Subject: Light-up unicorn for crawling babies

Hello,

We sell toys for babies who are starting to crawl, and we need something for them to chase. We would like a battery unicorn on wheels that drives about by itself, nods as it goes, lights up and plays music. When it runs into furniture it should find another way without help. Parents also need a setting that makes it run straight on carpet.

A touch on the horn starts it, and three buttons on its side choose the tunes. It should drive at 0.2 to 0.4 m/s, so that a baby can catch it. The muzzle should move at least 20 mm up and down, one to two times a second. It must fit in 270 x 150 x 240 mm and weigh at most 750 g with cells. It runs at 4.5 V from AA cells (IEC LR6, up to 14.5 x 50.5 mm) and may draw 2.7 W on average in play.

Babies lean on toys and pull at them. It must take 50 N on the back, horn, muzzle or tail. Whatever a child can grip, the ears first, must hold against the 90 N pull of EN 71-1. EN IEC 62115 applies too: the cells may be reached only with a tool, and the screw must stay with its cover. No moving gap may admit a 5 mm rod.

We plan 150,000 a year, at no more than 9 euros each ex works without cells. Our plant moulds plastics and assembles by hand. It has no plastic welding line, and moulds with side slides are dear, so please keep those few.

Could you send us a design?

Regards,
Product manager, infant toys

---

**1. What the play asks of the drive**

The toy will weigh about 650 g, or 6.4 N. The hard cases are a child's 50 N push, the 90 N pull, and a wall that stops the wheels while the motor runs. At 4.5 V, 2.7 W means 0.6 A on average. A size 130 brushed motor takes 0.4 A, or 1.8 W. A second one for nodding would bring the motors alone to 3.6 W, and one for steering adds cost. One motor therefore does everything, which also serves the price.

**2. A level chassis under a nodding animal**

The nod could come from eccentric wheels. At 0.28 m/s and 1.4 nods a second they would roll 0.2 m a turn, which means 64 mm wheels, and the animal would freeze at every wall. Instead, a level chassis carries the drive and cells, and the hollow animal swings on a hinge 84 mm behind the front drive. A 6 mm crank gives asin(6/84) = 4.1 degrees each way. The muzzle's tip lies about 180 mm ahead of the hinge, so it moves about 26 mm in all.

The chassis has tall walls, so the belly shell still overlaps them at the top of the stroke. The gap is about 1 mm along the flanks and 0.6 mm more at the ends.

**3. Finding a way round furniture**

A bumper switch with a steering motor adds parts. A turret needs neither. An upright shaft passes through its neck and turns a crown gear on the wheel axle. When the wheels stop, the crown walks round the pinion and swings the turret to a new heading. The turret is 54 mm across, with wheels 37 mm apart. One wheel is pressed on the axle and the other runs free, so neither tyre skids in the swing. No wire enters the turret, so it can turn endlessly.

The weight rests on a ring of about 25 mm radius. The neck only centres the turret.

**4. One gear train, two outputs**

Three stages of 3, 3.6 and 2.5 give 27:1 to the upright shaft. With 92% per mesh it has 0.8 x 27 x 0.78 = 17 mN m at 296 rpm.

- **Wheels:** 1.5:1 more gives 198 rpm. On tyres that stretch to nearly 27 mm, that is 0.28 m/s. Running and nodding take an estimated 10 mN m at the shaft.
- **Turret:** swinging takes an estimated 16 mN m, and with the nod's 5 up to 21, briefly past the rated 17. The motor stalls only at 40 to 50 at this shaft, so the reserve ends where the main clutch slips, at 27 or more.
- **Nod:** 3.6:1 more gives 82 nods a minute. The shell's estimated 3.3 N acts 73 mm from the hinge, so the link carries 3.3 x 73/84 = 2.9 N. At 6 mm that is 17 mN m at the crank, or 5 at the upright shaft.

**5. Letting go before something breaks**

Two ridged clutches share one spring. The main one sits between the gear train and the upright shaft, the other on the nod's branch. The spring gives 5.2 N on top of the ridges, which slope 35 degrees. With friction 0.2 the main clutch slips at 5.2 x tan(35 + 11) x 6 mm = 32 mN m. Across likely friction that is 27 to 38, above the 21 needed and below stall. The controller also stops the motor after a second over 0.65 A.

When a child leans on the back, two posts land on the chassis just past the crank's low point. The 3 mm hinge shaft takes 25 N at each end, about 5 mm outside the chassis wall. That is 125 N mm over 2.65 mm³, or 47 MPa, while even soft steel yields near 200.

**6. Running straight on carpet**

A slider moves 3 mm toward the turret and carries a sprung pawl. If the turret's notch isn't opposite, the pawl waits on the rim and drops in when the notch comes round. A rigid pin would block the slider until someone lined up the wheels. A springy arm holds either setting.

**7. Cells that a baby can't reach**

Three AA cells lie crosswise behind a door with three tabs and one M2.5 screw. The screw turns in a brass insert, and a nylon washer keeps it in the door. Stamped, nickel-plated brass contacts carry a coil spring at each minus pole.

**8. Horn, buttons, light and sound**

The horn slides 1.7 mm before its flange lands on a shelf. Its switch has 1.8 mm of travel, so the shelf should take the push and not the switch. The margin is under 0.1 mm, less than moulded parts vary. As the switch closes at 0.6 mm, the shelf must be raised. Each button has a flange of 23 mm behind a hole of about 19.6 mm, so it can't be pulled out. Silicone domes with carbon pills close the keys. Five LEDs in the head shine into a translucent mane. The 29 mm speaker plays down a duct to 18 holes of 1.6 mm.

**9. Materials and processes at 150,000 a year**

- **Shells, head, door, chassis:** injection-moulded ABS, tough and easily coloured. Body walls are 2.5 mm with draft. With no welding line, halves lap at the seam and are screwed.
- **Mane and buttons:** tinted clear ABS. One mould serves three button colours.
- **Gears, gear case, turret housing, wheels, pawl:** moulded acetal. The gearbox's steel shafts run directly in it, so the price carries no ball bearings.
- **Shafts:** cold-heading steel wire, nickel-plated, knurled under pressed hubs.
- **Tyres and key mat:** moulded TPE, and silicone pressed over the pills.
- **Springs:** wound wire.
- **Slides:** only where straight opening fails, as at the back shell's button holes, the muzzle, the ears and the drive wheels' grooves.
- **Bought:** motor, speaker, switches, screws, door insert, retaining washer, foam pad, gear pins and carbon pills.

**10. Leads that cross the hinge**

Ten leads go to the side buttons and six to the head. They hang in slack loops, so the nod doesn't pull them and the back can be held clear while they are plugged in. No two sockets on the main board take the same plug.

**11. Order of assembly and service**

1. Fit insert, contacts, selector and rear wheels to the chassis.
2. Screw the hooves to the belly shell and lower it over the chassis. Add hinge shaft, rear cover, the two hinge caps, speaker and main board.
3. Fill and close the gear case, add the link, screw the case on, and cap the link's pin.
4. Turn the toy over and insert the turret housing. Press the pinion on the upright shaft, whose top stands 0.5 mm proud for the anvil. Add axle, wheels and turret cover.
5. Fit buttons, button board and tail to the back shell. Close the head on it round light board, mane and horn, and add the muzzle. Plug in, and close the body with six screws from below.
6. Insert the cells and screw the door shut.

Parents open only the door. For repair, the six screws free the back.

**12. Check against the brief**

- **Size:** met, within 270 x 150 x 240 mm. It is 240 x 130 x 211 mm at mid-nod, and about 6 mm longer and 10 mm taller at the ends of the stroke.
- **Mass:** met, 650 g of the 750 allowed.
- **Speed:** met by calculation on hard floor, 0.28 m/s at rated load and about 0.33 lightly loaded (0.2 to 0.4 asked). Speed and a straight run on carpet are to be tested, as are the turns at furniture.
- **Nod:** met by calculation, 26 mm at 1.4 to 1.7 a second (20 mm at 1 to 2 asked).
- **Power:** to be tested. Motor 0.4 A, sound 0.3 A and electronics 0.07 A make 3.5 W at a peak. The 2.7 W average holds only if the sound averages about 0.13 A; otherwise it must play softer.
- **50 N and 90 N:** missed where a baby goes on leaning, and to be tested for short pushes and pulls. Estimates reach 29 MPa in the ABS. It yields near 45, but a lasting load should stay under 21. Parts that a leaning baby loads beyond that must be found and strengthened before release, because a broken piece could be swallowed.
- **Cells and captive screw:** met by layout. The bay takes the largest cells, with seats of 14.7 mm and 55 mm between contacts. Whether the door stays shut and the washer keeps the screw after drops is to be tested.
- **5 mm rod:** missed under the front hooves, which nod between about 3 and 21 mm above the floor, so fingers fit under them. Before release, all hooves and the belly's low edge must be fixed to the level chassis, lapped by the nodding shell with gaps that stay under 5 mm over the whole stroke. Between the toy's own parts it is to be tested; I expect about 3 mm at the widest. The model still has all hooves and the belly's low edge on the nodding shell, and it also lacks the strengthening for a leaning baby.
- **Price:** not costed against the 9 euros; parts, moulds and assembly must be priced before release. One motor, plain bearings and shared moulds serve it.

These weak spots stay open:

- The strongest clutch slips at 38 mN m, just under the 40 of a stall on weak cells. The spring must be a tenth softer, for 24 to 34.
- At the very top of the stroke a push goes straight down the crank, where its clutch can't yield. Crank, link and bearings must be worked out for 50 N on the muzzle, which puts 50 x 180/84 = 107 N on the link.
- The pawl's notch has square flanks, so a forced turret loads the pawl instead of pushing it out. Its strength against a twisting hand has to be calculated.
- Three reversed cells are stopped by a transistor, but a single one can be charged by the others and leak. The bay needs ribs that keep a flat pole off the plus contacts.
- The duct may cost some loudness; if so, the grille needs more holes.

design.py (build123d, millimetres) builds the pieces and their assembly, and ends with product, the parts list, where each made piece names the folder of its shop programs. Its other words: bodies: what moves as one, the first standing still; joins: how the copies of a body hold; joints: a tree, each at 0 in the pose drawn; stops: copies that meet at the end of a range; loops: pins that close a linkage; couples: gears, screws, belts and cables; followers: pushed along until they touch; rolls: how it runs on the floor; springs: their two ends; cables: drawn only; order: each copy with the way it comes from, and how far; show: about six seconds of the product at work; along: threaded on before the wire is fixed; pushed: stays until it is moved on; bends: pressed aside as the other moves; limbs: a latch, tab or flap that bends as part of its piece; carries: the load of its use; yearly: how many are made in a year; spec: the ratings, loads, sizes and flows of such a product; drives: what moves each axis. Part 1 of 3:

FILE: design.py
"""Rocking light-up unicorn: a bump-and-go chassis under a hollow animal that nods on a hinge.

It stands on its wheels with the muzzle toward -y; the origin lies on the floor under the turret.
"""
import math
from bisect import bisect
from functools import cache
from itertools import accumulate

from build123d import *


# ---- Moulding and screw joints
WALL, FRAME_WALL, CASE_WALL, RIB = 2.5, 1.8, 1.6, 1.4
DRAFT, RIB_DRAFT = 1.0, 0.6
BOSS_D, PILOT_D, CLEAR_D = 5.4, 2.1, 2.9  # for 2.6 mm thread-forming screws
RECESS_D, TUBE_D, SOCKET, SCREW_FLOOR = 5.6, 8.2, 1.0, 1.6
PIN_D, PLAY, GRIP = 2.0, 0.15, 0.08  # steel shafts; bores run on them with play, or grip a knurl
RUN_D, PRESS_D = PIN_D + PLAY, PIN_D - GRIP
BEARING_W, END_PLAY = 1.6, 0.15  # bearing ribs; the hubs are pressed on to this gap
BOARD_T, SHAFT_END = 1.6, 0.25
LIP_H, LIP_PLAY = 1.5, 0.1  # the stepped lap inside each seam

# ---- Body: rows are (along, from, to across, bottom, top, fullness, widest line)
SEAM_Z = 38
TORSO = [(-45, -46.5, 46.5, 12, 86, (2.7, 2.8), SEAM_Z), (25, -50, 50, 11, 88, (2.7, 2.8), SEAM_Z), (55, -49, 49, 11, 87, (2.7, 2.8), SEAM_Z),
         (126.5, -44.5, 44.5, 12, 88, (2.7, 2.8), SEAM_Z)]
CHEST_DEPTH, RUMP_DEPTH = 42, 40
LEG_SIZE = {"front": (32, 26, 52), "rear": (30.6, 26, 44)}  # half width, half height, depth of the thigh
TOE_DEPTH, TOE_OUT = 26, 23.2
LEGS = {"front": (33.8, -41, -76, 32), "rear": (32.4, 122, 78, 3)}  # x, y of the hoof's rim, heading, lean of the rim
HOOF_SCREW = {"front": (14, 9), "rear": (15, 5)}  # apart from the middle, below the seam
HOOF_PILOT, GATE_TAB = {"front": 13, "rear": 15}, 7.5
HOOF_RIBS = {"front": [(0, 21.7), (30, 22.7), (55, 25.2)], "rear": [(0, 23), (30, 23.7), (55, 25.4)]}  # angle from the top, reach
SPIGOT_L, SPIGOT_W = 4, 6  # these ribs stand out under the back's leg
BODY_SCREWS = [(0, -37, 17), (48.5, -10.5, 8), (-48.5, -10.5, 8), (48.5, 95.5, 9), (-48.5, 95.5, 9), (0, 118.5, 19)]  # x, y, depth of the pilot
HINGE_Y, HINGE_Z, HINGE_D, HINGE_L = 84, 29.5, 3, 83
SADDLE = [(36.2, 75.8, 1.5), (50, 75.8, 0), (50, 87.6, 0), (39.4, 87.6, 0), (37.8, 84, 0), (36.5, 80.5, 0)]  # round the shaft's end
CAP_W, CAP_T, CAP_Y, CAP_SCREW_Y, CAP_PAD = 5.4, 2.5, (-8.2, 3.2), -5, 0.5  # a cap shuts each saddle; y from the pin under it
HINGE_CAP_X, LINK_CAP_X, SIDE_PLAY = 38.6, 41.4, 0.3
LEAN_STOP, LEAN_STOP_Z, LEAN_STOP_W = (20, -20.4), 39.3, 7  # land on the chassis just past the crank's low point
GAP, END_GAP, ARCH_Z = 1.2, 0.6, 28  # round the chassis; more at its ends; under the rear legs' end walls

# ---- Flank controls, on the animal's right
BUTTON_Y, BUTTON_Z, BUTTON_X = (6, 35, 64), 55, -39
BUTTON_D, BUTTON_H, BUTTON_FLANGE, BUTTON_FLAT, BUTTON_TRAVEL = 19, 12.3, 23, 10.9, 1.5
FOOT_X, FOOT_W = (8.3, 9.6), 3  # a foot on each side of the dome
PANEL_X, PANEL_Y, PANEL_Z = -30.8, (-10.5, 80.5), (SEAM_Z, 67)  # back of the button board
PANEL_RIBS, PANEL_NOTCH, PANEL_GRIP = (-8.5, 78.5), 3, 3.5
PANEL_BACKS = [(20.5, 5.8, 2.3), (49.5, 1.6, 11)]  # y, width, depth; under a hard push the wide one leans on the gear case
RESTS, REST_W = [(31, 35.5), (57, 34)], 2.4  # the board stands on these: y, height of the underside
DOME_H, PILL_GAP, MAT_T, MAT_W, LED_OFFSET, MAT_PEGS = 4.4, 0.6, 1.0, 15, 6.7, [(-12.5, -4.5), (12.5, -4.5)]
PILL_D, PILL_T, KEYS = 3.5, 0.5, [BUTTON_Y[1] - y for y in BUTTON_Y]
VENT_W, VENT_H = 1.5, 0.25  # a channel under the mat lets each dome breathe
SLIDER_Y, SLIDER_Z, SLIDER_X, SLIDER_TRAVEL = 44, 40.4, -45.8, 2
KNOB_L, KNOB_W, KNOB_H = 12, 4.4, 7.6
KNOB_PLAY = 0.7  # at each end of its slot, so that the switch is what stops it
SWITCH_SIZE, SWITCH_PITCH, LEVER_H = (8.6, 4.4, 4.7), 2, 4  # SS-12D07
SWITCH_LEGS, SWITCH_LEG, LEG_HOLE = (-4.1, 4.1), (0.4, 1.2, 3), 1.5  # the two legs of its frame are soldered into the board
SWITCH_AT = (BUTTON_Y[1] - SLIDER_Y - SLIDER_TRAVEL / 2, SLIDER_Z - BUTTON_Z)  # on the button board

# ---- Head: drawn with x backward, y up and z to the animal's left, from the middle of the skull
HEAD_AT, HEAD_TURN, NOSE_DOWN = (0, -22, 137), 12.5, 22
SKULL_R, CHEEK_S, SNOUT_S, SPIGOT_R, STUB_R, STUB_S = 47, 14, 33, 32.3, 25.8, 46.5
NECK_R, NECK_BACK, NECK_Z, NECK_POST, STUMP_FLARE = 23, 13, 88.4, 11, 9
MUZZLE = [(35.2, 0), (34, 11), (32.6, 20), (29.8, 29), (24.3, 37.5), (14.5, 45), (0, 48.2)]  # radius, length
MOUTH_S, MOUTH_LEAN, MOUTH_W, MOUTH_DEEP = 12, 42, 1.4, 0.8
NOSTRIL, NOSTRIL_R = (11, 18, 45.3), 5
MUZZLE_SCREW_S, MUZZLE_SCREW_Y, MUZZLE_LUG = 8.5, -25, 16
MUZZLE_SEAT = MUZZLE_LUG + SCREW_FLOOR
POST_MEET, LOOP_HIGH, POST_WEB = 2.7, 8, 10  # posts that join the halves
NECK_KEY, KEY_REACH, KEY_Z = 12, 13, (1, 3.3)  # a tongue on each half of the head lies in a gap of the neck's ring
PLUG_SLOT = (16, 8)  # in the neck: passes a JST PH plug of six pins
MANE = [(73, 17), (48, 19), (23, 19), (-1, 17), (-22, 13)]  # angle and radius of each lock
MANE_R, MANE_WALL, MANE_ROOT_R, MANE_RIBS, MANE_PEG_R, MANE_PEG_D = 49, 2.2, 41, (60.5, -12), 36, 3
BROW_POST = (-22, 35)
HORN_R, HORN_FLANGE_R, HORN_SEAT, HORN_COLLAR, HORN_TIP, HORN_LEDGE, HORN_TRAVEL = 10, 12.5, 42.8, 51, 79.5, 55, 1.7
HORN_FLANGE_T, STEM_R, SWITCH_TRAVEL = 1.6, 2.5, 1.8  # the switch lies under the horn's stem, and closes at 0.6
SHELF, SHELF_T = HORN_SEAT - HORN_FLANGE_T - HORN_TRAVEL, 2
EAR = [(8, -3), (10.8, 4), (11.5, 10), (9.5, 18), (5, 25), (0, 28)]  # radius, height over the skull
EAR_BACK, EAR_OUT, EAR_SET, EAR_PEG, FLANGE_D = 92, 42, 4.6, 6, 9
EAR_FLOOR = 8.2
EAR_SEAT = math.sqrt((SKULL_R - WALL) ** 2 - (FLANGE_D / 2) ** 2)
LIGHT_BOARD, LIGHT_R = [(-8, 6, 2), (8, -12, 4), (35, -19.5, 4), (41, -3, 8), (35, 21, 8), (19, 36.5, 4), (0, 39.6, 2), (-19.3, 31.8, 1)], 33
EYE_UP, EYE_OUT, EYE_R, EYE_H = 152, 49, 13, 1.7
TAIL_AT, TAIL_ROOT_R, TAIL_POST = (0, 98, 88.5), 15, 4.8
TAIL = [(0, 9, 17.5), (17, 15, 14), (29, 7, 10.5), (37, -2, 7.5)]  # back, up, radius of each lock
TAIL_POSTS = [(-TAIL_POST, LOOP_HIGH), (TAIL_POST, LOOP_HIGH), TAIL[2][:2]]

# ---- Chassis: half of its outline from nose to tail, as (x, y, corner radius)
CHASSIS = [(0, -37.4, 29.4), (34.3, -10.6, 12), (34.3, 80, 30), (50, 113, 14), (46.2, 128.2, 9), (29.8, 128.2, 7), (27.3, 118.3, 2), (11, 116.4, 12), (0, 108.8, 5)]
SOLE_Z, BELLY_Z, RIM_Z, LOW_RIM_Z, LOW_RIM_Y = 3.6, 9, 31, 24, 109
FLOOR_Z = BELLY_Z + FRAME_WALL
RISE_Y, RISE_R, RISE_TOP = 105.5, 14, 15  # the belly curves up between the rear wheels
WELL_R, WELL_TOP, NECK_D, SLEEVE_TOP = 27.6, 28.9, 10, 33.4
DOOR_HALF, DOOR_Y, TONGUE_R, TONGUE_Y, DOOR_SCREW_Y, DOOR_GAP = 32.2, (37.2, 86.8), 5.7, 95, 92.6, 0.25
DOOR_TABS, TOE_T = [(-22.5, 7, 2), (0, 16, 4.2), (22.5, 7, 2)], 1.5  # x, width, reach over the chassis' floor
DOOR_RIB_X, DOOR_RIB_H, GUSSET_X, TONGUE_ROOT, DOOR_TILT = 25.5, 3, 3.2, 1, 8
INSERT_Z, INSERT_D, INSERT_L, DOOR_SEAT, KEEPER_D, KEEPER_T = 15.8, 3.5, 4, 11.8, 6, 0.5  # M2.5 insert; a washer keeps the screw in the door
CELL_Y, CELL_Z, CELL_D, CELL_L, CELL_PITCH = (47, 62, 77), 18.3, 14.3, 50.3, 15  # IEC LR6 (AA)
BAY_X, BAY_TOP, CRADLE_X = 28.4, 26, 16
BAY_Y = (CELL_Y[0] - CELL_PITCH / 2, CELL_Y[2] + CELL_PITCH / 2)
CONTACT_T, CONTACT_Z, CONTACT_W, TAB_W, TAB_L, TAB_HOLE = 0.4, (11, 25.8), 13.4, 3, 6, 1.2
DIMPLE_D, DIMPLE_H = 1.8, 1.0  # a dimple meets a cell's plus pole, or centres the spring at its minus pole
PLUS_X, ROOF_Z = BAY_X - CONTACT_T - DIMPLE_H, BAY_TOP + FRAME_WALL
END_DIMPLES, BRIDGE_DIMPLES = [0], [-CELL_PITCH / 2, CELL_PITCH / 2]
GRILLE_D = 1.6
DUCT = [(-18.4, 80, 4), (18.4, 80, 4), (18.4, 108.7, 12.4), (-18.4, 108.7, 12.4)]  # from the speaker down to the grille
GRILLE = [(10, 91.7), (10, 95.4), (9.9, 99.2), (8.5, 102.7), (5.7, 105.2), (2, 106.3), (13.9, 91.7), (13.9, 95.4), (13.7, 100.2)]
TIES = [(21.2, 30.8, 0, 13), (21.3, 100.5, 90, 14.2), (-21.3, 100.5, 90, 14.2)]  # tunnels for packing ties: x, y, heading, distance of the mouths
TIE_W, TIE_TOP = 4.8, 14
REAR_X, REAR_Y, REAR_D, REAR_W, REAR_SLOT, WHEEL_PIN_L = 38.5, 113.6, 22, 5.4, (6.8, 20), 11
PIN_SEAT, PIN_NOTCH_TOP = (3.4, 5.1), 15.5  # on each side of a rear wheel
COVER_SCREWS = [(29.5, 92), (-29.5, 92), (28.6, 110), (-28.6, 110)]
COVER_X, COVER_T, BEAM_H = HINGE_CAP_X - CAP_W / 2 - SIDE_PLAY, 2.5, 6  # its edges keep the body in the middle
COVER = [(COVER_X, 78.5, 2), (COVER_X, 89, 3), (43.8, 103, 4), (43.8, 115.2, 0.3), (12, 115.2, 3), (7, 112.4, 3)]  # its left half
SPEAKER_Y, SPEAKER_D, SPEAKER_H, CLAMP_X, CLAMP_T = 95, 29, 7.5, 20.6, 2
PAD_D, PAD_T, PAD_SQUEEZE = 12, 1.5, 0.5  # foam between clamp and magnet
CLAMP_Z = RIM_Z + COVER_T + SPEAKER_H + PAD_T - PAD_SQUEEZE
MAIN_SIZE, MAIN_AT, MAIN_HOLES = (54, 30), (2, 61, 37), [(-23, 11), (23, -11)]
SOCKETS = {"battery": (22.4, 3, 90), "motor": (13, -11, 0), "speaker": (-4, 11, 0), "panel": (-15, 0, 90), "lights": (-2, -11, 0)}  # x, y, turn
PANEL_SOCKET, LIGHT_SOCKET, SOCKET_PITCH, SOCKET_H = (-29.5, 0), (15, -5), 2, 6  # JST PH
OTHER_PITCH = {"battery": 2.5, "speaker": 1.5}  # JST XH and ZH, so that no plug fits another's socket
MAIN_RESTS = [(-24, -12), (19, 12.5)]

# ---- Floor selector: drawn with x pointing away from the turret
SELECTOR_ANGLE, SELECTOR_TRAVEL = 132, 3
SELECTOR_SLOT, SELECTOR_W = (33.2, 41.4), 6
SELECTOR_X, SELECTOR_HALF, SELECTOR_TOP = (33, 43.6), 4, 18.5
PAWL_W, PAWL_TIP, PAWL_SHOULDER, PAWL_Z, PAWL_H = 3, 27.6, 34.3, 15.35, 6
ARM_X, ARM_Y, ARM_T, DETENT_X, BUMP_H, DETENT_H, DETENT_POST = (32.5, 43.1), -5.5, 1.2, 34, 0.7, 0.6, 2.2  # springy arm, its bump and the post
ARM_LIFT, RAMP = 2.8, 40  # the arm clears a guide and the door's tab; slope of its bump
GUIDE_X, GUIDE_T = (28.5, 41), 1.2
HOLD_RIBS = [(31.5, 39.5, -0.6, 0.6), (34.7, 35.9, -3.8, 3.8), (31.5, 42, -3.8, -2.6)]  # on the gear case: over the pawl, across, along one wall

# ---- Turret: drawn with its axle along x
TURRET_TURN, TURRET_R, TURRET_WALL, TURRET_TOP = 27, 27, 1.5, 28.4
TRACK_R = (23.8, 25.4)  # the weight on this ring keeps the turret square, and its drag holds the heading up to 0.8 N of push
WHEEL_D, WHEEL_X, WHEEL_W, RIM_D, TYRE_W, TYRE_BORE, WHEEL_SLOT = 26, 18.4, 5.4, 23.6, 3.4, 21.6, (6.6, 22)
TYRE_STRETCH = 0.9  # its bore is moulded so much smaller than its groove
TYRE_ROOM_R, TYRE_ROOM_W = 14, 4.4  # the slots' ends are relieved from inside for the stretched tyres
AXLE_Z, AXLE_D, AXLE_L, AXLE_RIB_X, TURRET_SCREW_Y, TURRET_SEAT = WHEEL_D / 2, 3, 41, 13.6, 13.5, 6
BORE_FLOOR, HUB_PROUD = 1, 0.4  # a pressed hub stops with its floor on the shaft's end
AXLE_HUB, WHEEL_HUB = AXLE_RIB_X - BEARING_W / 2 - END_PLAY, AXLE_RIB_X + BEARING_W / 2 + END_PLAY - WHEEL_X

# ---- Gear train, greased: (module, teeth of the pinion, teeth of the wheel)
FIRST, SECOND, THIRD, AXLE_STAGE, ROCK_STAGE = (0.5, 10, 30), (0.5, 10, 36), (0.8, 12, 30), (0.8, 10, 15), (0.5, 10, 36)
FIRST_FACE, AXLE_FACE, ROCK_FACE = (7.2, 8.8), (5.9, 7.5), (8.6, 10.5)  # the crowns' teeth run between these radii
SHIFT, BACKLASH = 0.3, 0.2  # in modules
IDLER_ANGLE = 135
IDLER_AT = tuple(THIRD[0] * (THIRD[1] + THIRD[2]) / 2 * f(math.radians(IDLER_ANGLE)) for f in (math.cos, math.sin))
CROWN_AT = (IDLER_AT[0], IDLER_AT[1] + SECOND[0] * (SECOND[1] + SECOND[2]) / 2 - PLAY / 2)  # closer by what the gear backs off on its pin
CASE_Z, SPLIT_Z, LID_Z, TOWER_Z = 33.6, 53, 62.4, 72
CASE = [(-15.5, -15.5, 10), (12, -15.5, 6), (17, -6.5, 2), (31.4, -6.5, 3), (31.4, 36, 3), (-27.8, 36, 3), (-27.8, 19, 4), (-23.6, 6, 8)]
TOWER = [(-8.8, -13, 4), (8.8, -13, 4), (8.8, 13, 4), (-8.8, 13, 4)]
CASE_SCREWS = [(-3, -19.9, -90), (25, -10.9, -90), (24, 40.4, 90), (-19, 40.4, 90)]  # x, y, the way that the ear points
CASE_FEET = [(-23, -8, 200), (7, -20.2, -90), (3, 41, 90)]
MOTOR_X, MOTOR_SIZE, MOTOR_NOSE, MOTOR_TAIL = 2, (20.1, 15.1, 25), (6.15, 1.7), (9.9, 2.3)  # size 130; its two bosses across and long
SHAFT_Z = (19, TOWER_Z + 0.5)  # its top stands proud of the lid, where the anvil of the press takes it
PINION_Z, PINION_W, PINION_GRIP, PINION_SHOULDER, JOURNAL_D = SHAFT_Z[0] - BORE_FLOOR, 7, 5.5, 26.7, 5
DISC_Z, DISC_R, DISC_H, GEAR_T, CLUTCH_H, CLUTCH_FLANK = 38.5, 6.2, 3.2, 2.8, 0.6, 55
ROCK_PINION_Z, ROCK_CLUTCH_Z = 60.3, 66.4
IDLER_Z, IDLER_STEP, IDLER_H, CROWN_Z, CROWN_HUB_Z = 37.5, 43.3, 10, 42.8, 52
IDLER_PIN_Z, CROWN_PIN_Z, GEAR_PIN_L = 34.6, 37, 20
GATE_ROOM = 0.6  # over the hubs of idler and first crown, which carry their gates
CROWN_NOSE = 1.6  # the axle crown's hub goes on between its teeth, and takes the gate where nothing rubs
CRANK_R, CRANK_X, CRANK_FACE, CRANK_PIN_D, EYE_D = 6, 31.8, 35.1, BOSS_D, 9
LINK_X, LINK_T, LINK_L, LINK_PIN_D, LINK_PIN_L, LINK_PLAY, LINK_FOOT_D = 35.4, 2.6, 18, 4, 5.5, 0.1, 6
LINK_Z = SPLIT_Z - LINK_L
CRANK_SHAFT_X, CRANK_SHAFT_D, CRANK_RIB_X, CRANK_HUB, CRANK_JOURNAL = (3.3, CRANK_FACE - BORE_FLOOR), 3, 14.6, 5, 6.6
ROCK_HUB = CRANK_RIB_X - BEARING_W / 2 - END_PLAY


# ================================================================ shapes that many pieces share
def sin(degrees):
    return math.sin(math.radians(degrees))


def cos(degrees):
    return math.cos(math.radians(degrees))


def tan(degrees):
    return math.tan(math.radians(degrees))


def polar(radius, angle):
    return radius * cos(angle), radius * sin(angle)


def outline(corners, grow=0.0):
    """The face inside anticlockwise corners (x, y, radius), grown all round."""
    spots, arcs = [Vector(x, y) for x, y, _ in corners], []
    for k, (_, _, radius) in enumerate(corners):
        a, b = (spots[k] - spots[k - 1]).normalized(), (spots[(k + 1) % len(spots)] - spots[k]).normalized()
        turn = math.degrees(math.atan2(a.cross(b).Z, a.dot(b)))
        out = Vector(a.Y + b.Y, -a.X - b.X).normalized()
        corner, r = spots[k] + out * (grow / cos(turn / 2)), radius and radius + math.copysign(1, turn) * grow
        reach = r * abs(tan(turn / 2))
        arcs.append((corner - a * reach, corner - out * math.copysign(r / cos(turn / 2) - r, turn), corner + b * reach))
    edges = []
    for k, arc in enumerate(arcs):
        edges.append(Edge.make_line(arcs[k - 1][2], arc[0]))
        if corners[k][2]:
            edges.append(Edge.make_three_point_arc(*arc))
    return Face(Wire(edges))


def oblong(x0, x1, y0, y1, radius=0):
    (x0, x1), (y0, y1) = sorted((x0, x1)), sorted((y0, y1))
    return [(x0, y0, radius), (x1, y0, radius), (x1, y1, radius), (x0, y1, radius)]


def drawn(corners, root, tip, grow=0.0, draft=RIB_DRAFT):
    """A drafted prism along z: its outline holds at the tip, and it thickens toward the root."""
    height = abs(tip - root)
    with BuildPart() as prism:
        extrude(outline(corners, grow + height * tan(draft)), height, dir=(0, 0, 1), taper=draft)
    solid = prism.part.solid()
    return Pos(0, 0, root) * (solid if tip > root else solid.mirror(Plane.XY))


def block(x0, x1, y0, y1, root, tip, radius=0, draft=RIB_DRAFT):
    return drawn(oblong(x0, x1, y0, y1, radius), root, tip, draft=draft)


def turned(*points, arc=360):
    """A profile (radius, z), turned about z."""
    return Solid.revolve(Face(Wire.make_polygon([(r, 0, z) for r, z in points])), arc, Axis.Z)


def peg(d, root, tip, at=(0, 0), draft=RIB_DRAFT):
    """A drafted boss or core pin along z, d across at its tip."""
    return Pos(*at) * turned((0, root), (d / 2 + abs(tip - root) * tan(draft), root), (d / 2, tip), (0, tip))


def bore(d, mouth, floor, at=(0, 0), lead=0.3):
    """A straight hole along z with a lead-in at its mouth."""
    way = math.copysign(lead, floor - mouth)
    return Pos(*at) * turned((0, mouth - way), (d / 2 + lead, mouth - way), (d / 2 + lead, mouth), (d / 2, mouth + way), (d / 2, floor), (0, floor))


def pilot(mouth, floor, at=(0, 0), d=PILOT_D):
    """A drafted hole, d across 3 mm in; in the usual one a screw forms its thread."""
    way = math.copysign(0.3, floor - mouth)
    r = lambda z: d / 2 + (3 - abs(z - mouth)) * tan(RIB_DRAFT)
    return Pos(*at) * turned((0, mouth - way), (r(mouth) + 0.3, mouth - way), (r(mouth) + 0.3, mouth), (r(mouth + way), mouth + way), (r(floor), floor), (0, floor))


def slot_x(d, x0, x1, y, z, mouth):
    """A round-bottomed notch along x that opens toward the height mouth."""
    way, flare = math.copysign(1, mouth - z), abs(mouth - z) * tan(2)
    with BuildPart() as notch:
        with BuildSketch(Plane.YZ.offset(min(x0, x1))):
            with BuildLine():
                ThreePointArc((y - d / 2, z), (y, z - way * d / 2), (y + d / 2, z))
                Polyline((y + d / 2, z), (y + d / 2 + flare, mouth), (y - d / 2 - flare, mouth), (y - d / 2, z))
            make_face()
        extrude(amount=abs(x1 - x0), dir=(1, 0, 0))
    return notch.part


def screw_recess(at, end, outside):
    """Socket, hole and head recess in a tube that ends at the height end; the screw comes from outside."""
    way = math.copysign(1, outside - end)
    floor, seat = end + way * SOCKET, end + way * (SOCKET + SCREW_FLOOR)
    wide = RECESS_D / 2 + abs(outside - seat) * tan(RIB_DRAFT)
    return Pos(*at) * turned((0, end - way), (BOSS_D / 2 + 0.3, end - way), (BOSS_D / 2 + 0.1, floor), (CLEAR_D / 2, floor), (CLEAR_D / 2, seat),
                             (RECESS_D / 2, seat), (wide, outside), (0, outside))


def half_shell(skin, room, ribs, past=None):
    """Skin less room, with the ribs and bosses that stand in the room; past is where they may reach beyond the seam."""
    with BuildPart() as shell:
        add(skin)
        add(room.cut(*ribs), mode=Mode.SUBTRACT)
        if proud := [solid for rib in ribs if past for solid in (rib.intersect(past) or [])]:
            add(proud)
    return shell.part


def seam_strip(plan, outer, inner, z0, z1):
    """The strip between two insets of a seam's outline; plan gives that outline at any inset."""
    with BuildPart() as strip:
        with BuildSketch(Plane.XY.offset(z0)):
            add(plan(outer))
            add(plan(inner), mode=Mode.SUBTRACT)
        extrude(amount=z1 - z0)
    return strip.part


def lip(plan, wall, z, way):
    """The inner half of a wall, which stands on past the seam at z."""
    return seam_strip(plan, (wall + LIP_PLAY) / 2, wall - 0.05, z, z + way * LIP_H)


def rebate(plan, wall, z, grow=0.0):
    """The step in the other half's wall that takes the lip."""
    return seam_strip(plan, (wall - LIP_PLAY) / 2 - grow, wall + 0.45, z - 1, z + LIP_H + LIP_PLAY + grow)


def seam_face(half):
    """The flat face of a half body, laid on z = 0."""
    face = half.faces().filter_by(Plane.XY).sort_by(SortBy.AREA)[-1]
    return Pos(0, 0, -face.center().Z) * face


def section(x, y0, y1, z0, z1, n, mid, slope, side):
    """The outline across x of a lofted body; both halves lean in from its widest line by slope, the draft."""
    y, half, edges = (y0 + y1) / 2, (y1 - y0) / 2, []
    for high, power in zip((z1 - mid, z0 - mid), n):
        lean = min(slope * abs(high), 0.6 * half)
        turns = [k * math.pi / 400 for k in range(401)]
        rise = [abs(math.sin(t)) ** (2 / power) if 0 < k < 400 else 0 for k, t in enumerate(turns)]
        fine = [Vector(x, y + (half - lean * r) * math.copysign(abs(math.cos(t)) ** (2 / power), math.cos(t)), mid + high * r) for t, r in zip(turns, rise)]
        run = [0, *accumulate((b - a).length for a, b in zip(fine, fine[1:]))]
        spots = [(bisect(run, s := run[-1] * k / 12) - 1, s) for k in range(1, 12)]
        points = [fine[0], *(fine[i] + (fine[i + 1] - fine[i]) * ((s - run[i]) / (run[i + 1] - run[i])) for i, s in spots), fine[-1]]
        ways = [Vector(0, -lean, way * high).normalized() * (run[-1] / 12) for way in (1, -1)]
        edges.append(Edge.make_spline(points, ways, parameters=list(range(13)), scale=False))
    return Wire([edges[side < 0], Edge.make_line((x, y0, mid), (x, y1, mid))] if side else edges)


def even(rows):
    """Rows at even steps, on curves that pass through the given ones and never overshoot them."""
    steps = [math.hypot(b[0] - a[0], max(abs(v - u) for u, v in zip(a[1:5], b[1:5]))) for a, b in zip(rows, rows[1:])]
    rates = [[(v - u) / h for u, v in zip(a, b)] for a, b, h in zip(rows, rows[1:], steps)]
    slopes = [rates[0], *([2 * p * q / (p + q) if p * q > 0 else 0 for p, q in zip(a, b)] for a, b in zip(rates, rates[1:])), rates[-1]]
    out, count = [], max(round(sum(steps) / 9), 20)
    for i in range(count):
        s, k = i * sum(steps) / (count - 1), 0
        while k < len(steps) - 1 and s > steps[k]:
            s, k = s - steps[k], k + 1
        t, h = s / steps[k], steps[k]
        out.append([(1 + 2 * t) * (1 - t) ** 2 * a + t * (1 - t) ** 2 * h * p + t * t * (3 - 2 * t) * b + t * t * (t - 1) * h * q
                    for a, b, p, q in zip(rows[k], rows[k + 1], slopes[k], slopes[k + 1])])
    return out


def lofted(rows, start, end, wall=0.0, side=0):
    """A smooth body along x with a dome at each end. With wall: the room in it. side 1 or -1: its upper or lower half."""
    rows = [(x, y0 + wall, y1 - wall, z0 + wall, z1 - wall, *(n if isinstance(n, tuple) else (n, n)), mid) for x, y0, y1, z0, z1, n, mid in rows]
    domes = [[(x + way * (wall + (depth - wall) * (1 - math.sqrt(1 - f * f))), y0 * f, y1 * f, mid + (z0 - mid) * f, mid + (z1 - mid) * f,
               2 + (above - 2) * f, 2 + (below - 2) * f, mid) for f in (0.06, 0.2, 0.3, 0.4, 0.5, 0.6, 0.7, 0.8, 0.87, 0.93, 0.97, 0.99, 1)]
             for (x, y0, y1, z0, z1, above, below, mid), depth, way in ((rows[0], start, 1), (rows[-1], end, -1))]
    rows = even(domes[0] + rows[1:-1] + domes[1][::-1])
    body = Solid.make_loft([section(*r[:5], r[5:7], r[7] - 0.3 * side * bool(wall), tan(1.5), side) for r in rows])
    return Solid(Shell([Face(face.outer_wire()) if face.bounding_box().size.Z < 1e-3 else face for face in body.faces()])).fix()


def dome(profile, wall=0.0, arc=360, foot=0.0):
    """A smooth profile (radius, z) that ends on the axis, turned about z. With wall: the room in it, from foot below its rim."""
    curve = Edge.make_spline([(r, 0, z) for r, z in profile], [Vector(profile[1][0] - profile[0][0], 0, profile[1][1] - profile[0][1]), (-1, 0, 0)])
    if wall:
        spots = [curve @ (k / 12) + (curve % (k / 12)).cross(Vector(0, 1, 0)) * wall for k in range(13)]
        curve = Edge.make_spline([*spots[:-1], Vector(0, 0, spots[-1].Z)], [curve % 0, (-1, 0, 0)])
    rim, low = curve @ 0, profile[0][1] - foot
    corners = [rim, *([(rim.X + foot * tan(3), 0, low)] if foot else []), (0, 0, low), curve @ 1]
    return Solid.revolve(Face(Wire([curve, *(Edge.make_line(a, b) for a, b in zip(corners, corners[1:]))])), arc, Axis.Z)


def half_ball(radius, at=(0, 0), foot=0.0):
    """The upper half of a ball, or of the room in one, which reaches foot past the seam."""
    return Pos(*at) * Rot(0, 0, 100) * Solid.make_sphere(radius, angle1=-math.degrees(math.asin(foot / radius)), angle2=90)


def layer(z0, z1, size=500):
    return Solid.make_box(size, size, z1 - z0, Plane((-size / 2, -size / 2, z0)))


# ================================================================ where the groups stand
def leg_place(which, side):
    x, y, heading, _ = LEGS[which]
    return Pos(side * x, y, SEAM_Z) * Rot(0, 0, heading if side > 0 else 180 - heading)


def hoof_rim(which):
    """On a leg: z points out through the hoof, x down its rim."""
    return Rot(0, 90 + LEGS[which][3], 0)


def hoof_screws(which):
    apart, below = HOOF_SCREW[which]
    return [(below, apart), (below, -apart)]


SIDEWAYS = Plane(origin=(0, 0, 0), x_dir=(0, 1, 0), z_dir=(1, 0, 0)).location  # x backward, y up, z to the left
FLANK = Plane(origin=(0, 0, 0), x_dir=(0, -1, 0), z_dir=(-1, 0, 0)).location  # x forward, y up, z out of the right flank
HEAD = Pos(*HEAD_AT) * Rot(0, 0, -HEAD_TURN) * SIDEWAYS
FACE = Rot(0, 0, NOSE_DOWN)
SNOUT = FACE * Rot(0, -90, 0)  # z along the snout, y up
MOUTH = Pos(0, 0, MOUTH_S) * Rot(-MOUTH_LEAN, 0, 0)  # in the snout's frame
HORN = FACE * Rot(-90, 0, 0)  # z along the horn
NECK_DOWN = NECK_Z - HEAD_AT[2]
NECK = HEAD * Pos(NECK_BACK, NECK_DOWN) * SIDEWAYS.inverse()
HEAD_POSTS = [(NECK_BACK - NECK_POST, NECK_DOWN + LOOP_HIGH), (NECK_BACK + NECK_POST, NECK_DOWN + LOOP_HIGH), tuple((FACE * Pos(*BROW_POST)).position)[:2]]
MANE_PEGS = [polar(MANE_PEG_R, angle) for angle in MANE_RIBS]
MANE_LOCKS = [(*polar(MANE_R, angle), r) for angle, r in MANE]
CAPS = [*((hand * HINGE_CAP_X, HINGE_Y, HINGE_Z + (HINGE_D + PLAY) / 2 + CAP_PAD) for hand in (1, -1)), (LINK_CAP_X, 0, LINK_Z + LINK_PIN_D / 2 + 0.1 + CAP_PAD)]
TURRET = Rot(0, 0, TURRET_TURN)
SELECTOR = Rot(0, 0, SELECTOR_ANGLE)


def on_skull(angle, out, side=1):
    """z points out of the skull: angle from the back over the crown, then out of the middle plane; y points backward."""
    way = Vector(*polar(cos(out), angle), side * sin(out))
    back = Vector(sin(angle), -cos(angle), 0)
    return Plane((0, 0, 0), x_dir=back.cross(way), z_dir=way).location


def muzzle_screw(side):
    """In the snout's frame: z points out through one of the muzzle's screws."""
    return Pos(0, MUZZLE_SCREW_Y, MUZZLE_SCREW_S) * Rot(0, side * 90, 0)


# ================================================================ body
@cache
def leg(which, wall=0.0, side=0):
    wide, high, thigh = LEG_SIZE[which]
    return lofted([(x, -wide, wide, -high, high, 2, 0) for x in (TOE_OUT - TOE_DEPTH - 1 - thigh, TOE_OUT)], thigh, TOE_DEPTH, wall, side)


@cache
def body_form(side, wall=0.0):
    """Torso and four legs above (1) or below (-1) the seam, cut off at the hooves; with wall, the room in them."""
    with BuildPart() as form:
        add(Rot(0, 0, 90) * lofted(TORSO, CHEST_DEPTH, RUMP_DEPTH, wall, side))
        for which in LEGS:
            stump = leg(which, wall, side).cut(hoof_rim(which) * layer(wall * side, 60))
            add([leg_place(which, hand) * stump for hand in (1, -1)])
    return form.part


@cache
def body_plan(inset):
    with BuildSketch() as plan:
        add(Rot(0, 0, 90) * seam_face(lofted(TORSO, CHEST_DEPTH, RUMP_DEPTH, inset, -1)))
        add([Pos(0, 0, -SEAM_Z) * leg_place(which, hand) * seam_face(leg(which, inset, -1)) for which in LEGS for hand in (1, -1)])
    return plan.sketch


def on_flanks(strip, short):
    """The part of a strip that runs along the flanks, and ends short of the hooves."""
    return strip.cut(*(leg_place(which, hand) * Rot(0, 90, 0) * layer(-short, 60) for which in LEGS for hand in (1, -1)), block(-25, 25, -80, 160, 0, 60))


def whole_outline(half):
    return half + [(-x, y, r) for x, y, r in half[-2:0:-1]]


def opening(top=ARCH_Z):
    """The way of the chassis through the belly shell."""
    corners = [(x, y + END_GAP * ((y > REAR_Y) - (y < 0)), r) for x, y, r in whole_outline(CHASSIS)]
    return drawn(corners, 0, top, GAP - 0.1 - (top - ARCH_Z) * tan(RIB_DRAFT))


def hoof_screw_slots(which):
    """On a leg: a slot for each hoof screw in the end wall, open to the seam."""
    apart, below = HOOF_SCREW[which]
    floor = hoof_rim(which) * block(below + CLEAR_D / 2, 50, -50, 50, -30, 30, draft=0)
    through = hoof_rim(which) * layer(-WALL - 0.5, 1)
    return [block(-15, 5, y - CLEAR_D / 2, y + CLEAR_D / 2, 1, -below - 3).intersect(through).solid().cut(floor) for y in (apart, -apart)]


def make_belly_shell():
    ribs = [peg(TUBE_D, 5, SEAM_Z, (x, y)) for x, y, _ in BODY_SCREWS]
    saddle = drawn(SADDLE, 5, CAPS[0][2])
    ribs += [saddle, saddle.mirror(Plane.YZ)]
    x, _, top = CAPS[2]  # the link's saddle: a plate, a boss, and a web to the wall that the cap butts on
    ribs += [block(x - CAP_W / 2, x, CAP_SCREW_Y, CAP_Y[1] + 1, 5, top), peg(BOSS_D + 0.6, 5, top, (x + 0.1, CAP_SCREW_Y))]
    ribs += [block(x - CAP_W / 2 + 0.3, 55, CAP_Y[1] + 0.15, CAP_Y[1] + 0.15 + RIB, 5, SEAM_Z)]
    ribs += [block(-55, PANEL_X + 2.2, y - REST_W / 2, y + REST_W / 2, 5, SEAM_Z).cut(Pos(-0.05, 0) * opening(z)) for y, z in RESTS]
    with BuildPart() as shell:
        add(half_shell(body_form(-1), body_form(-1, WALL), ribs))
        add(opening(), mode=Mode.SUBTRACT)
        add(on_flanks(lip(body_plan, WALL, SEAM_Z, 1), WALL + 2).cut(slider_notch()))
        add([block(PANEL_X + 0.5, PANEL_X + 1.85, y - 0.85, y + 0.85, SEAM_Z, SEAM_Z + 2, draft=8) for y, _ in RESTS])  # lips behind the button board
        add([screw_recess((x, y), SEAM_Z, 0) for x, y, _ in BODY_SCREWS], mode=Mode.SUBTRACT)
        add([leg_place(which, hand) * slot for which in LEGS for slot in hoof_screw_slots(which) for hand in (1, -1)], mode=Mode.SUBTRACT)
        x, y = LEGS["rear"][:2]
        add(block(x - 2, x + 2, y - 1, y + GATE_TAB, SEAM_Z, SEAM_Z - WALL))  # takes the gate, inside a hoof
        add(slot_x(HINGE_D + PLAY, -HINGE_L / 2 - 0.3, HINGE_L / 2 + 0.3, HINGE_Y, HINGE_Z, CAPS[0][2] + 3), mode=Mode.SUBTRACT)
        add(slot_x(LINK_PIN_D + 0.2, LINK_X, LINK_CAP_X + 1, 0, LINK_Z, SEAM_Z + 1), mode=Mode.SUBTRACT)
        add([pilot(z, z - deep, (x, y + CAP_SCREW_Y)) for (x, y, z), deep in zip(CAPS, (8, 8, 12))], mode=Mode.SUBTRACT)
    return shell.part


def make_bearing_cap():
    """It lies on a saddle of the belly, with its pad in the notch over the pin."""
    with BuildPart() as cap:
        with BuildSketch():
            add(outline(oblong(-CAP_W / 2, CAP_W / 2, *CAP_Y, 0.8)))
            with Locations((0, CAP_SCREW_Y)):
                Circle(CLEAR_D / 2, mode=Mode.SUBTRACT)
        extrude(amount=CAP_T)
        add(block(-CAP_W / 2, CAP_W / 2, 0.1 - HINGE_D / 2, HINGE_D / 2 - 0.1, 0, -CAP_PAD, draft=0))
    return cap.part


def loop_places():
    """The arches on the back under which the posts of head and tail pass."""
    return [root * Pos(0, hand * apart) for root, apart in ((NECK, NECK_POST), (Pos(*TAIL_AT), TAIL_POST)) for hand in (-1, 1)]


def loop_window():
    return slot_x(BOSS_D + 0.3, -POST_MEET, POST_MEET, 0, LOOP_HIGH, -WALL - 1)


def button_holes():
    return [Pos(BUTTON_X - 0.5, y, BUTTON_Z) * FLANK * peg(BUTTON_D + 0.4, 70, 0) for y in BUTTON_Y]


def slider_notch():
    y = SLIDER_Y + SLIDER_TRAVEL / 2
    reach = (KNOB_L + SLIDER_TRAVEL) / 2 + KNOB_PLAY
    return block(-53, -45, y - reach, y + reach, SEAM_Z - 1, SLIDER_Z + KNOB_W / 2 + 0.2)


def stumps(wall=0.0):
    """The roots of neck and tail on the back; with wall, the room in them."""
    return [place * peg(2 * (radius - wall), bool(wall) - deep, -wall, draft=STUMP_FLARE)
            for place, radius, deep in ((NECK, NECK_R, 36), (Pos(*TAIL_AT), TAIL_ROOT_R, 27))]


def neck_ring():
    """It centres the neck; two chords brace the gaps that take the head's tongues."""
    r, top = NECK_R - WALL, KEY_Z[1] + 0.1
    half = math.sqrt((r - 1) ** 2 - (KEY_REACH + 1.5) ** 2)
    with BuildPart() as ring:
        add(turned((r - 1.9, -1), (r - 0.15, -1), (r - 0.2, top), (r - 1.8, top)))
        add([block(hand * (KEY_REACH + 0.7), hand * (KEY_REACH + 2.3), -half, half, -1, top) for hand in (1, -1)])
        add(block(-NECK_R, NECK_R, -NECK_KEY / 2 - 0.15, NECK_KEY / 2 + 0.15, top + 1, -0.5), mode=Mode.SUBTRACT)
    return ring.part


def make_back_shell():
    with BuildPart() as skin:
        add(body_form(1))
        add(stumps())
        add(NECK * neck_ring())
        add([place * block(0.3 - POST_MEET, POST_MEET - 0.3, -5.2, 5.2, -1, LOOP_HIGH + 5.2) for place in loop_places()])
    with BuildPart() as room:
        add(body_form(1, WALL))
        add(stumps(WALL))
    ribs = [peg(BOSS_D, 80, SEAM_Z - SOCKET, (x, y)) for x, y, _ in BODY_SCREWS]
    for x, y, z in CAPS[:2]:  # ribs stand on the three caps, and take a child's weight
        hand = math.copysign(1, x)
        web = block(x - hand * 2.2, hand * 55, y - 0.8, y + 0.8, 85, z + CAP_T).cut(block(x + hand * 2.3, hand * 60, y - 3, y + 3, z, SEAM_Z + 0.5))
        ribs += [web, block(x - 0.7, x + 0.7, y - 1.9, y + CAP_Y[1], 85, z + CAP_T)]
    ribs += [block(LINK_CAP_X + 0.2, 55, -0.9, 0.9, 85, CAPS[2][2] + CAP_T)]
    stop = BUTTON_D / 2 + 0.7
    ribs += [block(-55, BUTTON_X - 0.1, y + hand * stop, y + hand * (BUTTON_FLAT + 1.4), 85, BUTTON_Z - 5) for y in BUTTON_Y for hand in (1, -1)]
    ribs += [block(BUTTON_X - 1, BUTTON_X + BUTTON_TRAVEL + 1.2, y + hand * (BUTTON_FLAT + 0.3), y + hand * (BUTTON_FLAT + 1.35), 85, BUTTON_Z - 4.9) for y in BUTTON_Y
             for hand in (1, -1)]
    ribs += [block(-36, PANEL_X + deep, y - RIB / 2, y + RIB / 2, 90, PANEL_Z[1] - PANEL_NOTCH - PANEL_GRIP) for y, deep in zip(PANEL_RIBS, (3.7, 6))]
    ribs += [block(PANEL_X + 0.3, PANEL_X + deep, y - wide / 2, y + wide / 2, 90, BUTTON_Z - 2) for y, wide, deep in PANEL_BACKS]
    ribs += [Pos(hand * LEAN_STOP[0], LEAN_STOP[1]) * Rot(0, 0, turn) * block(-LEAN_STOP_W / 2, LEAN_STOP_W / 2, -0.6, 0.6, 90, LEAN_STOP_Z)
             for hand in (1, -1) for turn in (0, 90)]
    with BuildPart() as shell:
        add(half_shell(skin.part, room.part, ribs, layer(0, SEAM_Z)))
        add([pilot(SEAM_Z - SOCKET, SEAM_Z - SOCKET + deep, (x, y)) for x, y, deep in BODY_SCREWS], mode=Mode.SUBTRACT)
        add(on_flanks(rebate(body_plan, WALL, SEAM_Z), WALL + 1.5), mode=Mode.SUBTRACT)
        add([block(PANEL_X - BOARD_T - 0.1, PANEL_X + 0.1, y - 2, y + 2, BUTTON_Z - 1, PANEL_Z[1] - PANEL_NOTCH + 0.1) for y in PANEL_RIBS], mode=Mode.SUBTRACT)
        add([place * loop_window() for place in loop_places()], mode=Mode.SUBTRACT)
        add(NECK * block(-PLUG_SLOT[0] / 2, PLUG_SLOT[0] / 2, -PLUG_SLOT[1] / 2, PLUG_SLOT[1] / 2, -WALL - 1, 1, 2), mode=Mode.SUBTRACT)
        add([*button_holes(), slider_notch()], mode=Mode.SUBTRACT)
    return shell.part


def hoof(which, notch=None):
    """The toe of a leg as a cap, its rim on z = 0. Two bosses are screwed to the belly, and five ribs hook under the back."""
    into = hoof_rim(which).inverse()
    skin, room = (into * leg(which)).cut(layer(-90, 0)), (into * leg(which, WALL)).cut(layer(-90, -1))
    keys = [block(x - 4.4, x - 2.2, y - 1.3, y + 1.3, 30, -1.8) for x, y in hoof_screws(which)]  # they enter the leg's slots
    spigot = [Rot(0, 0, 180 + turn) * block(reach - SPIGOT_W, 40, -0.65, 0.65, 30, -SPIGOT_L).cut(block(reach, 45, -3, 3, -SPIGOT_L - 1, 0))
              for angle, reach in HOOF_RIBS[which] for turn in sorted({angle, -angle})]
    with BuildPart() as cap:
        add(half_shell(skin, room, [peg(BOSS_D, 30, 0, at) for at in hoof_screws(which)] + keys + spigot, layer(-5, 0)))
        add([pilot(0, HOOF_PILOT[which], at) for at in hoof_screws(which)], mode=Mode.SUBTRACT)
        if notch:
            add(notch, mode=Mode.SUBTRACT)
    return cap.part


def hoof_notch(grow=0.0):
    """Room for the wheel housing in the left rear hoof."""
    return (leg_place("rear", 1) * hoof_rim("rear")).inverse() * drawn([(25.8, 112, 0), (50, 112, 0), *CHASSIS[4:6]], 0, ARCH_Z + grow, GAP + 0.3 + grow)


def make_front_hoof():
    return hoof("front")


@cache
def make_left_rear_hoof():
    return hoof("rear", hoof_notch())


def make_right_rear_hoof():
    with BuildPart() as cap:
        add(make_left_rear_hoof().mirror(Plane.XZ))
    return cap.part


# ================================================================ head and tail
def head_form(wall=0.0):
    """Skull, snout, neck and the horn's collar on the side z > 0; with wall, the room in them."""
    lean = math.degrees(math.asin(CHEEK_S / SKULL_R))
    r = SKULL_R - wall
    cheek = lambda s: (-s, (r - s * sin(lean)) / cos(lean))
    if wall:
        front = [cheek(SNOUT_S - 2.8), (0.6 - SNOUT_S, SPIGOT_R - wall), (-SNOUT_S - 1.2, STUB_R - wall), (-STUB_S - 1, STUB_R - wall), (-STUB_S - 1, 0)]
    else:
        front = [cheek(SNOUT_S - 2.2), (0.6 - SNOUT_S, MUZZLE[0][0] + 1.2), (-SNOUT_S, SPIGOT_R), (-SNOUT_S - 2.6, SPIGOT_R), (-SNOUT_S - 4, STUB_R),
                 (0.5 - STUB_S, STUB_R), (-STUB_S, STUB_R - WALL - 2), (-STUB_S, 0)]
    with BuildPart() as form:
        with BuildSketch(Plane(FACE)):
            with BuildLine():
                ThreePointArc((r, 0), (0, r), polar(r, 90 + lean))
                Polyline(polar(r, 90 + lean), *front, (r, 0))
            make_face()
        revolve(axis=Axis((0, 0, 0), (*polar(1, NOSE_DOWN), 0)), revolution_arc=180)
        foot = NECK_DOWN - bool(wall)
        add(Pos(NECK_BACK, 0) * Rot(-90, 0, 0) * Rot(0, 0, 180) * turned((0, foot), (NECK_R - wall, foot), (NECK_R - wall, -20), (0, -20), arc=180))
        if not wall:
            add(HORN * Rot(0, 0, 180) * turned((0, 40), (HORN_R + 3.6, 40), (HORN_R + 2.4, HORN_COLLAR - 1), (HORN_R + 1.4, HORN_COLLAR), (0, HORN_COLLAR), arc=180))
    return form.part


def ear_hole():
    return on_skull(EAR_BACK, EAR_OUT) * block(-EAR_PEG / 2 - 0.1, EAR_PEG / 2 + 0.1, -EAR_PEG / 2 - 0.1, EAR_PEG / 2 + 0.1, 150, SKULL_R - WALL - 1)


def locks(balls, wall=0.0):
    """A row of half balls (x, y, radius) that run into each other; with wall, the room in them or round them."""
    with BuildPart() as row:
        add([half_ball(r - wall, (x, y), 0.5 * bool(wall)) for x, y, r in balls])
    return row.part


def locks_plan(balls):
    def plan(inset):
        with BuildSketch() as row:
            for x, y, r in balls:
                with Locations((x, y)):
                    Circle(r - inset)
        return row.sketch
    return plan


def head_plan(inset):
    with BuildSketch() as plan:
        add(seam_face(head_form(WALL)))
        offset(amount=WALL - inset, kind=Kind.INTERSECTION)
    return plan.sketch


def on_brow_and_nape(strip, grow=0.0):
    """The parts of a strip where the halves of the head meet in the open."""
    brow = FACE * block(4 - SNOUT_S - grow, grow - HORN_FLANGE_R - 2, 30, 50, -5, 5, draft=0)
    nape = block(NECK_BACK, NECK_BACK + NECK_R + 1, NECK_DOWN + 1.5 - grow, NECK_DOWN + 17 + grow, -5, 5, draft=0)
    return [solid for zone in (brow, nape) for solid in strip.intersect(zone).solids()]


def head_half(posts, holes):
    """The left half of the head, or the mirror image of the right one, with its posts and their holes."""
    lug = SNOUT * Pos(0, 0, SNOUT_S) * muzzle_screw(1)
    with BuildPart() as skin:
        add(head_form())
        add([lug * peg(4.6, 0, MUZZLE_LUG - 0.05), lug * block(-1.5, 1.5, 0, 7, 1, MUZZLE_LUG - 0.6)])  # takes the muzzle's screw
        add(on_skull(EYE_UP, EYE_OUT) * Pos(0, 0, SKULL_R + EYE_H - EYE_R) * Solid.make_sphere(EYE_R, angle1=35))
        add(Pos((FACE * Pos(-STUB_S, STUB_R)).position) * block(0, 4, -0.4, 2, 0, WALL))  # takes the gate, inside the muzzle
    shelf = FACE * block(-HORN_FLANGE_R, HORN_FLANGE_R - 0.8, SHELF - SHELF_T, SHELF - 0.05, 40, 0)
    webs = [block(x - RIB / 2, x + RIB / 2, y, y + POST_WEB, 45, POST_MEET + 0.3) for x, y in HEAD_POSTS[:2]]  # stiffen the neck's posts
    webs += [block(NECK_BACK - NECK_R, NECK_BACK + NECK_R, HEAD_POSTS[0][1] - 0.8, HEAD_POSTS[0][1] + 0.8, 45, PLUG_SLOT[0] / 2 - 1)]
    webs += [block(NECK_BACK - NECK_KEY / 2, NECK_BACK + NECK_KEY / 2, *(NECK_DOWN + z for z in KEY_Z), 25, KEY_REACH)]  # keys the head against twisting
    with BuildPart() as half:
        add(half_shell(skin.part, head_form(WALL).cut(shelf), posts + webs, layer(-10, 0)))
        add(locks(MANE_LOCKS, -0.15).cut(peg(2 * MANE_ROOT_R - 1, -1, 30, draft=0)), mode=Mode.SUBTRACT)
        add(HORN * peg(2 * HORN_R + 0.5, SKULL_R - 6, HORN_COLLAR + 1, draft=0), mode=Mode.SUBTRACT)
        add(HORN * peg(2 * STEM_R + 3, SHELF - SHELF_T - 1, SHELF + 1, draft=0), mode=Mode.SUBTRACT)
        add([ear_hole(), lug * pilot(MUZZLE_LUG - 0.05, MUZZLE_LUG - 6.6, d=1.75), *holes], mode=Mode.SUBTRACT)
    return half.part

def make_left_head():
    posts = [peg(TUBE_D, 45, POST_MEET, at) for at in HEAD_POSTS] + [peg(MANE_PEG_D + 2.6, 45, POST_MEET, at) for at in MANE_PEGS]
    with BuildPart() as half:
        add(head_half(posts, [screw_recess(at, POST_MEET, 50) for at in HEAD_POSTS] + [pilot(POST_MEET, 24, at, MANE_PEG_D + 0.1) for at in MANE_PEGS]))
        add(on_brow_and_nape(lip(head_plan, WALL, 0, -1)))
    return half.part


def make_right_head():
    tip, shoulder = -POST_MEET - SOCKET, POST_MEET + BOARD_T
    posts = [peg(BOSS_D, 45, tip, at) for at in HEAD_POSTS]
    posts += [Pos(*at) * turned((0, 45), (2.4, 45), (2, shoulder), (MANE_PEG_D / 2, shoulder), (MANE_PEG_D / 2 - 0.12, -6), (1, -6.4), (0, -6.4))
              for at in MANE_PEGS]
    holes = [pilot(tip, deep, at) for at, deep in zip(HEAD_POSTS, (18.5, 16.5, 17))] + on_brow_and_nape(rebate(head_plan, WALL, 0), 0.3)
    with BuildPart() as half:
        add(head_half(posts, holes).mirror(Plane.XY))
    return half.part


def muzzle_recess(side):
    return muzzle_screw(side) * turned((0, MUZZLE_LUG - 0.5), (1.2, MUZZLE_LUG - 0.5), (1.2, MUZZLE_SEAT), (2.4, MUZZLE_SEAT), (2.9, 60), (0, 60))


def make_muzzle():
    pads = [block(side * (MUZZLE_LUG + 0.05), side * 40, -40, MUZZLE_SCREW_Y + 3.7, 40, MUZZLE_SCREW_S - 4) for side in (1, -1)]
    mouth = (MOUTH * block(-50, 50, -60, 0, -MOUTH_W / 2, MOUTH_W / 2, draft=0)).cut(Rot(0, 0, 90) * dome(MUZZLE, MOUTH_DEEP, foot=1))
    with BuildPart() as muzzle:
        add(Rot(0, 0, 90) * dome(MUZZLE))
        add((Rot(0, 0, 90) * dome(MUZZLE, WALL, foot=1)).cut(*pads), mode=Mode.SUBTRACT)
        add(mouth, mode=Mode.SUBTRACT)
        with Locations(NOSTRIL, (-NOSTRIL[0], *NOSTRIL[1:])):
            Sphere(NOSTRIL_R, mode=Mode.SUBTRACT)
        add([muzzle_recess(side) for side in (1, -1)], mode=Mode.SUBTRACT)
    return muzzle.part


@cache
def mane_half():
    webs = [Rot(0, 0, angle) * block(30, 80, -RIB / 2, RIB / 2, 25, 0) for angle in MANE_RIBS]
    with BuildPart() as mane:
        add(locks(MANE_LOCKS))
        add(locks(MANE_LOCKS, MANE_WALL).cut(*webs), mode=Mode.SUBTRACT)
        add(peg(2 * MANE_ROOT_R, 25, -1), mode=Mode.SUBTRACT)  # the light enters here
        for angle, at in zip(MANE_RIBS, MANE_PEGS):  # each web ends in an eye on a peg of the head
            add(Rot(0, 0, angle) * block(MANE_PEG_R, MANE_ROOT_R + 2, -0.8, 0.8, 0, POST_MEET, draft=0))
            add(peg(MANE_PEG_D + 3.4, 0, POST_MEET, at, 0))
            add(peg(MANE_PEG_D + 0.1, -1, POST_MEET + 1, at, 0), mode=Mode.SUBTRACT)
    return mane.part


def make_left_mane():
    with BuildPart() as mane:
        add(mane_half())
        add(lip(locks_plan(MANE_LOCKS), MANE_WALL, 0, -1).cut(peg(2 * SKULL_R - 4, 1, -3, draft=0)))
    return mane.part


def make_right_mane():
    with BuildPart() as mane:
        step = rebate(locks_plan(MANE_LOCKS), MANE_WALL, 0).cut(peg(2 * SKULL_R - 5, -2, 3, draft=0))
        add(mane_half().cut(step).mirror(Plane.XY))
    return mane.part


def make_horn():
    """Pushed along its axis it slides; pushed from any side it tips about the rim of its flange. Either way its stem goes down on the switch."""
    rings, tip_r = 4, 3.2
    foot, base = HORN_SEAT - HORN_FLANGE_T, HORN_COLLAR + 2
    pitch, step = (HORN_TIP - tip_r - base) / rings, (HORN_R - 0.15 - tip_r) / rings
    with BuildPart() as horn:
        with BuildSketch(Plane.XZ):
            with BuildLine():
                Polyline((0, HORN_TIP - 4), (2.1, HORN_TIP - 4), (6, HORN_LEDGE), (7.4, HORN_LEDGE), (7.8, foot), (HORN_FLANGE_R, foot), (HORN_FLANGE_R, HORN_SEAT),
                         (HORN_R, HORN_SEAT), (HORN_R - 0.15, base))
                for k in range(rings):  # the twists, as rounded steps
                    r, z = HORN_R - 0.15 - k * step, base + k * pitch
                    TangentArc((r, z), (r - step, z + pitch), tangent=(-0.03, 1))
                TangentArc((0, HORN_TIP), (tip_r, HORN_TIP - tip_r), tangent=(1, 0))
                Line((0, HORN_TIP), (0, HORN_TIP - 4))
            make_face()
        revolve(axis=Axis.Z)
        stem = turned((0, SHELF), (STEM_R, SHELF), (6.1, HORN_LEDGE + 0.2), (2.3, HORN_TIP - 3.8), (0, HORN_TIP - 3.8))
        add(stem.intersect(block(-7, 7, -0.6, 0.6, HORN_TIP, SHELF - 1)))
    return horn.part


def ear_cores(grow=0.0):
    """A pocket in the ear's foot on each side of its peg."""
    return [drawn(oblong(hand * 3.3, hand * 6.2, -2.9, 1.5, 1.3), SKULL_R - 3, SKULL_R + EAR_FLOOR - 2 + grow, grow) for hand in (1, -1)]


def make_ear():
    """A cup on a foot with a square peg, which ends short of the skull's inside so that the screw's flange clamps."""
    cup, end = Pos(0, -EAR_SET, SKULL_R), EAR_SEAT + 0.3
    foot = Pos(0, 0, SKULL_R + EAR_FLOOR) * Rot(DRAFT, 0, 0) * layer(-20, 0, 60)
    with BuildPart() as ear:
        add(cup * dome(EAR, arc=180))
        add((cup * Rot(0, 0, -10) * dome(EAR, WALL, arc=200, foot=2)).cut(foot), mode=Mode.SUBTRACT)
        add(Rot(90, 0, 0) * Solid.make_sphere(SKULL_R), mode=Mode.SUBTRACT)
        add(block(-EAR_PEG / 2, EAR_PEG / 2, -EAR_PEG / 2, EAR_PEG / 2, SKULL_R + 1, end, draft=0))
        add([pilot(end, SKULL_R + 6.2), *ear_cores()], mode=Mode.SUBTRACT)
    return ear.part


def tail_root():
    return Rot(-90, 0, 0) * peg(2 * TAIL_ROOT_R + 3, -12, 0, draft=0)


def tail_half(posts, holes):
    floor = block(-TAIL_ROOT_R, TAIL_ROOT_R, 0.25, 1.85, 20, POST_MEET)  # lies against the loops, so that the tail can't twist
    with BuildPart() as half:
        add(half_shell(locks(TAIL), locks(TAIL, WALL), [*posts, floor], layer(-10, 0)))
        add([tail_root(), *holes], mode=Mode.SUBTRACT)
    return half.part


def make_left_tail():
    with BuildPart() as half:
        add(tail_half([peg(TUBE_D, 20, POST_MEET, at) for at in TAIL_POSTS], [screw_recess(at, POST_MEET, 20) for at in TAIL_POSTS]))
        add(lip(locks_plan(TAIL), WALL, 0, -1).cut(Pos(0, 1) * tail_root()))
    return half.part


def make_right_tail():
    tip = -POST_MEET - SOCKET
    holes = [pilot(tip, deep, at) for at, deep in zip(TAIL_POSTS, (13.6, 13.6, 7.4))] + [rebate(locks_plan(TAIL), WALL, 0)]
    with BuildPart() as half:
        add(tail_half([peg(BOSS_D, 20, tip, at) for at in TAIL_POSTS], holes).mirror(Plane.XY))
    return half.part


# ================================================================ flank controls
def make_button():
    r, crown, wall, stem = BUTTON_D / 2, 2.6, 1.5, BUTTON_X - (PANEL_X - BOARD_T - DOME_H)
    with BuildPart() as button:
        with BuildSketch(Plane.XZ):
            with BuildLine():
                Polyline((r - wall - 0.15, BUTTON_H - crown - 0.6), (r - wall, -1.2), (BUTTON_FLANGE / 2, -1.2), (BUTTON_FLANGE / 2, 0), (r, 0),
                         (r - 0.15, BUTTON_H - crown))
                TangentArc((0, BUTTON_H), (r - 0.15, BUTTON_H - crown), tangent=(1, 0))
                Polyline((0, BUTTON_H), (0, stem), (1.3, stem), (1.5, BUTTON_H - wall))
                TangentArc((1.5, BUTTON_H - wall), (r - wall - 0.15, BUTTON_H - crown - 0.6), tangent=(1, -0.05))
            make_face()
        revolve(axis=Axis.Z)
        add([block(hand * BUTTON_FLAT, hand * BUTTON_FLANGE, -6, 6, -2, 1, draft=0) for hand in (1, -1)], mode=Mode.SUBTRACT)  # flats keep it from turning
        sole = BUTTON_X - PANEL_X + BOARD_T + BUTTON_TRAVEL  # its feet meet the board only after the key has closed, however it is tipped
        add([block(hand * FOOT_X[0], hand * FOOT_X[1], -FOOT_W / 2, FOOT_W / 2, -1.2, sole) for hand in (1, -1)])
    return button.part
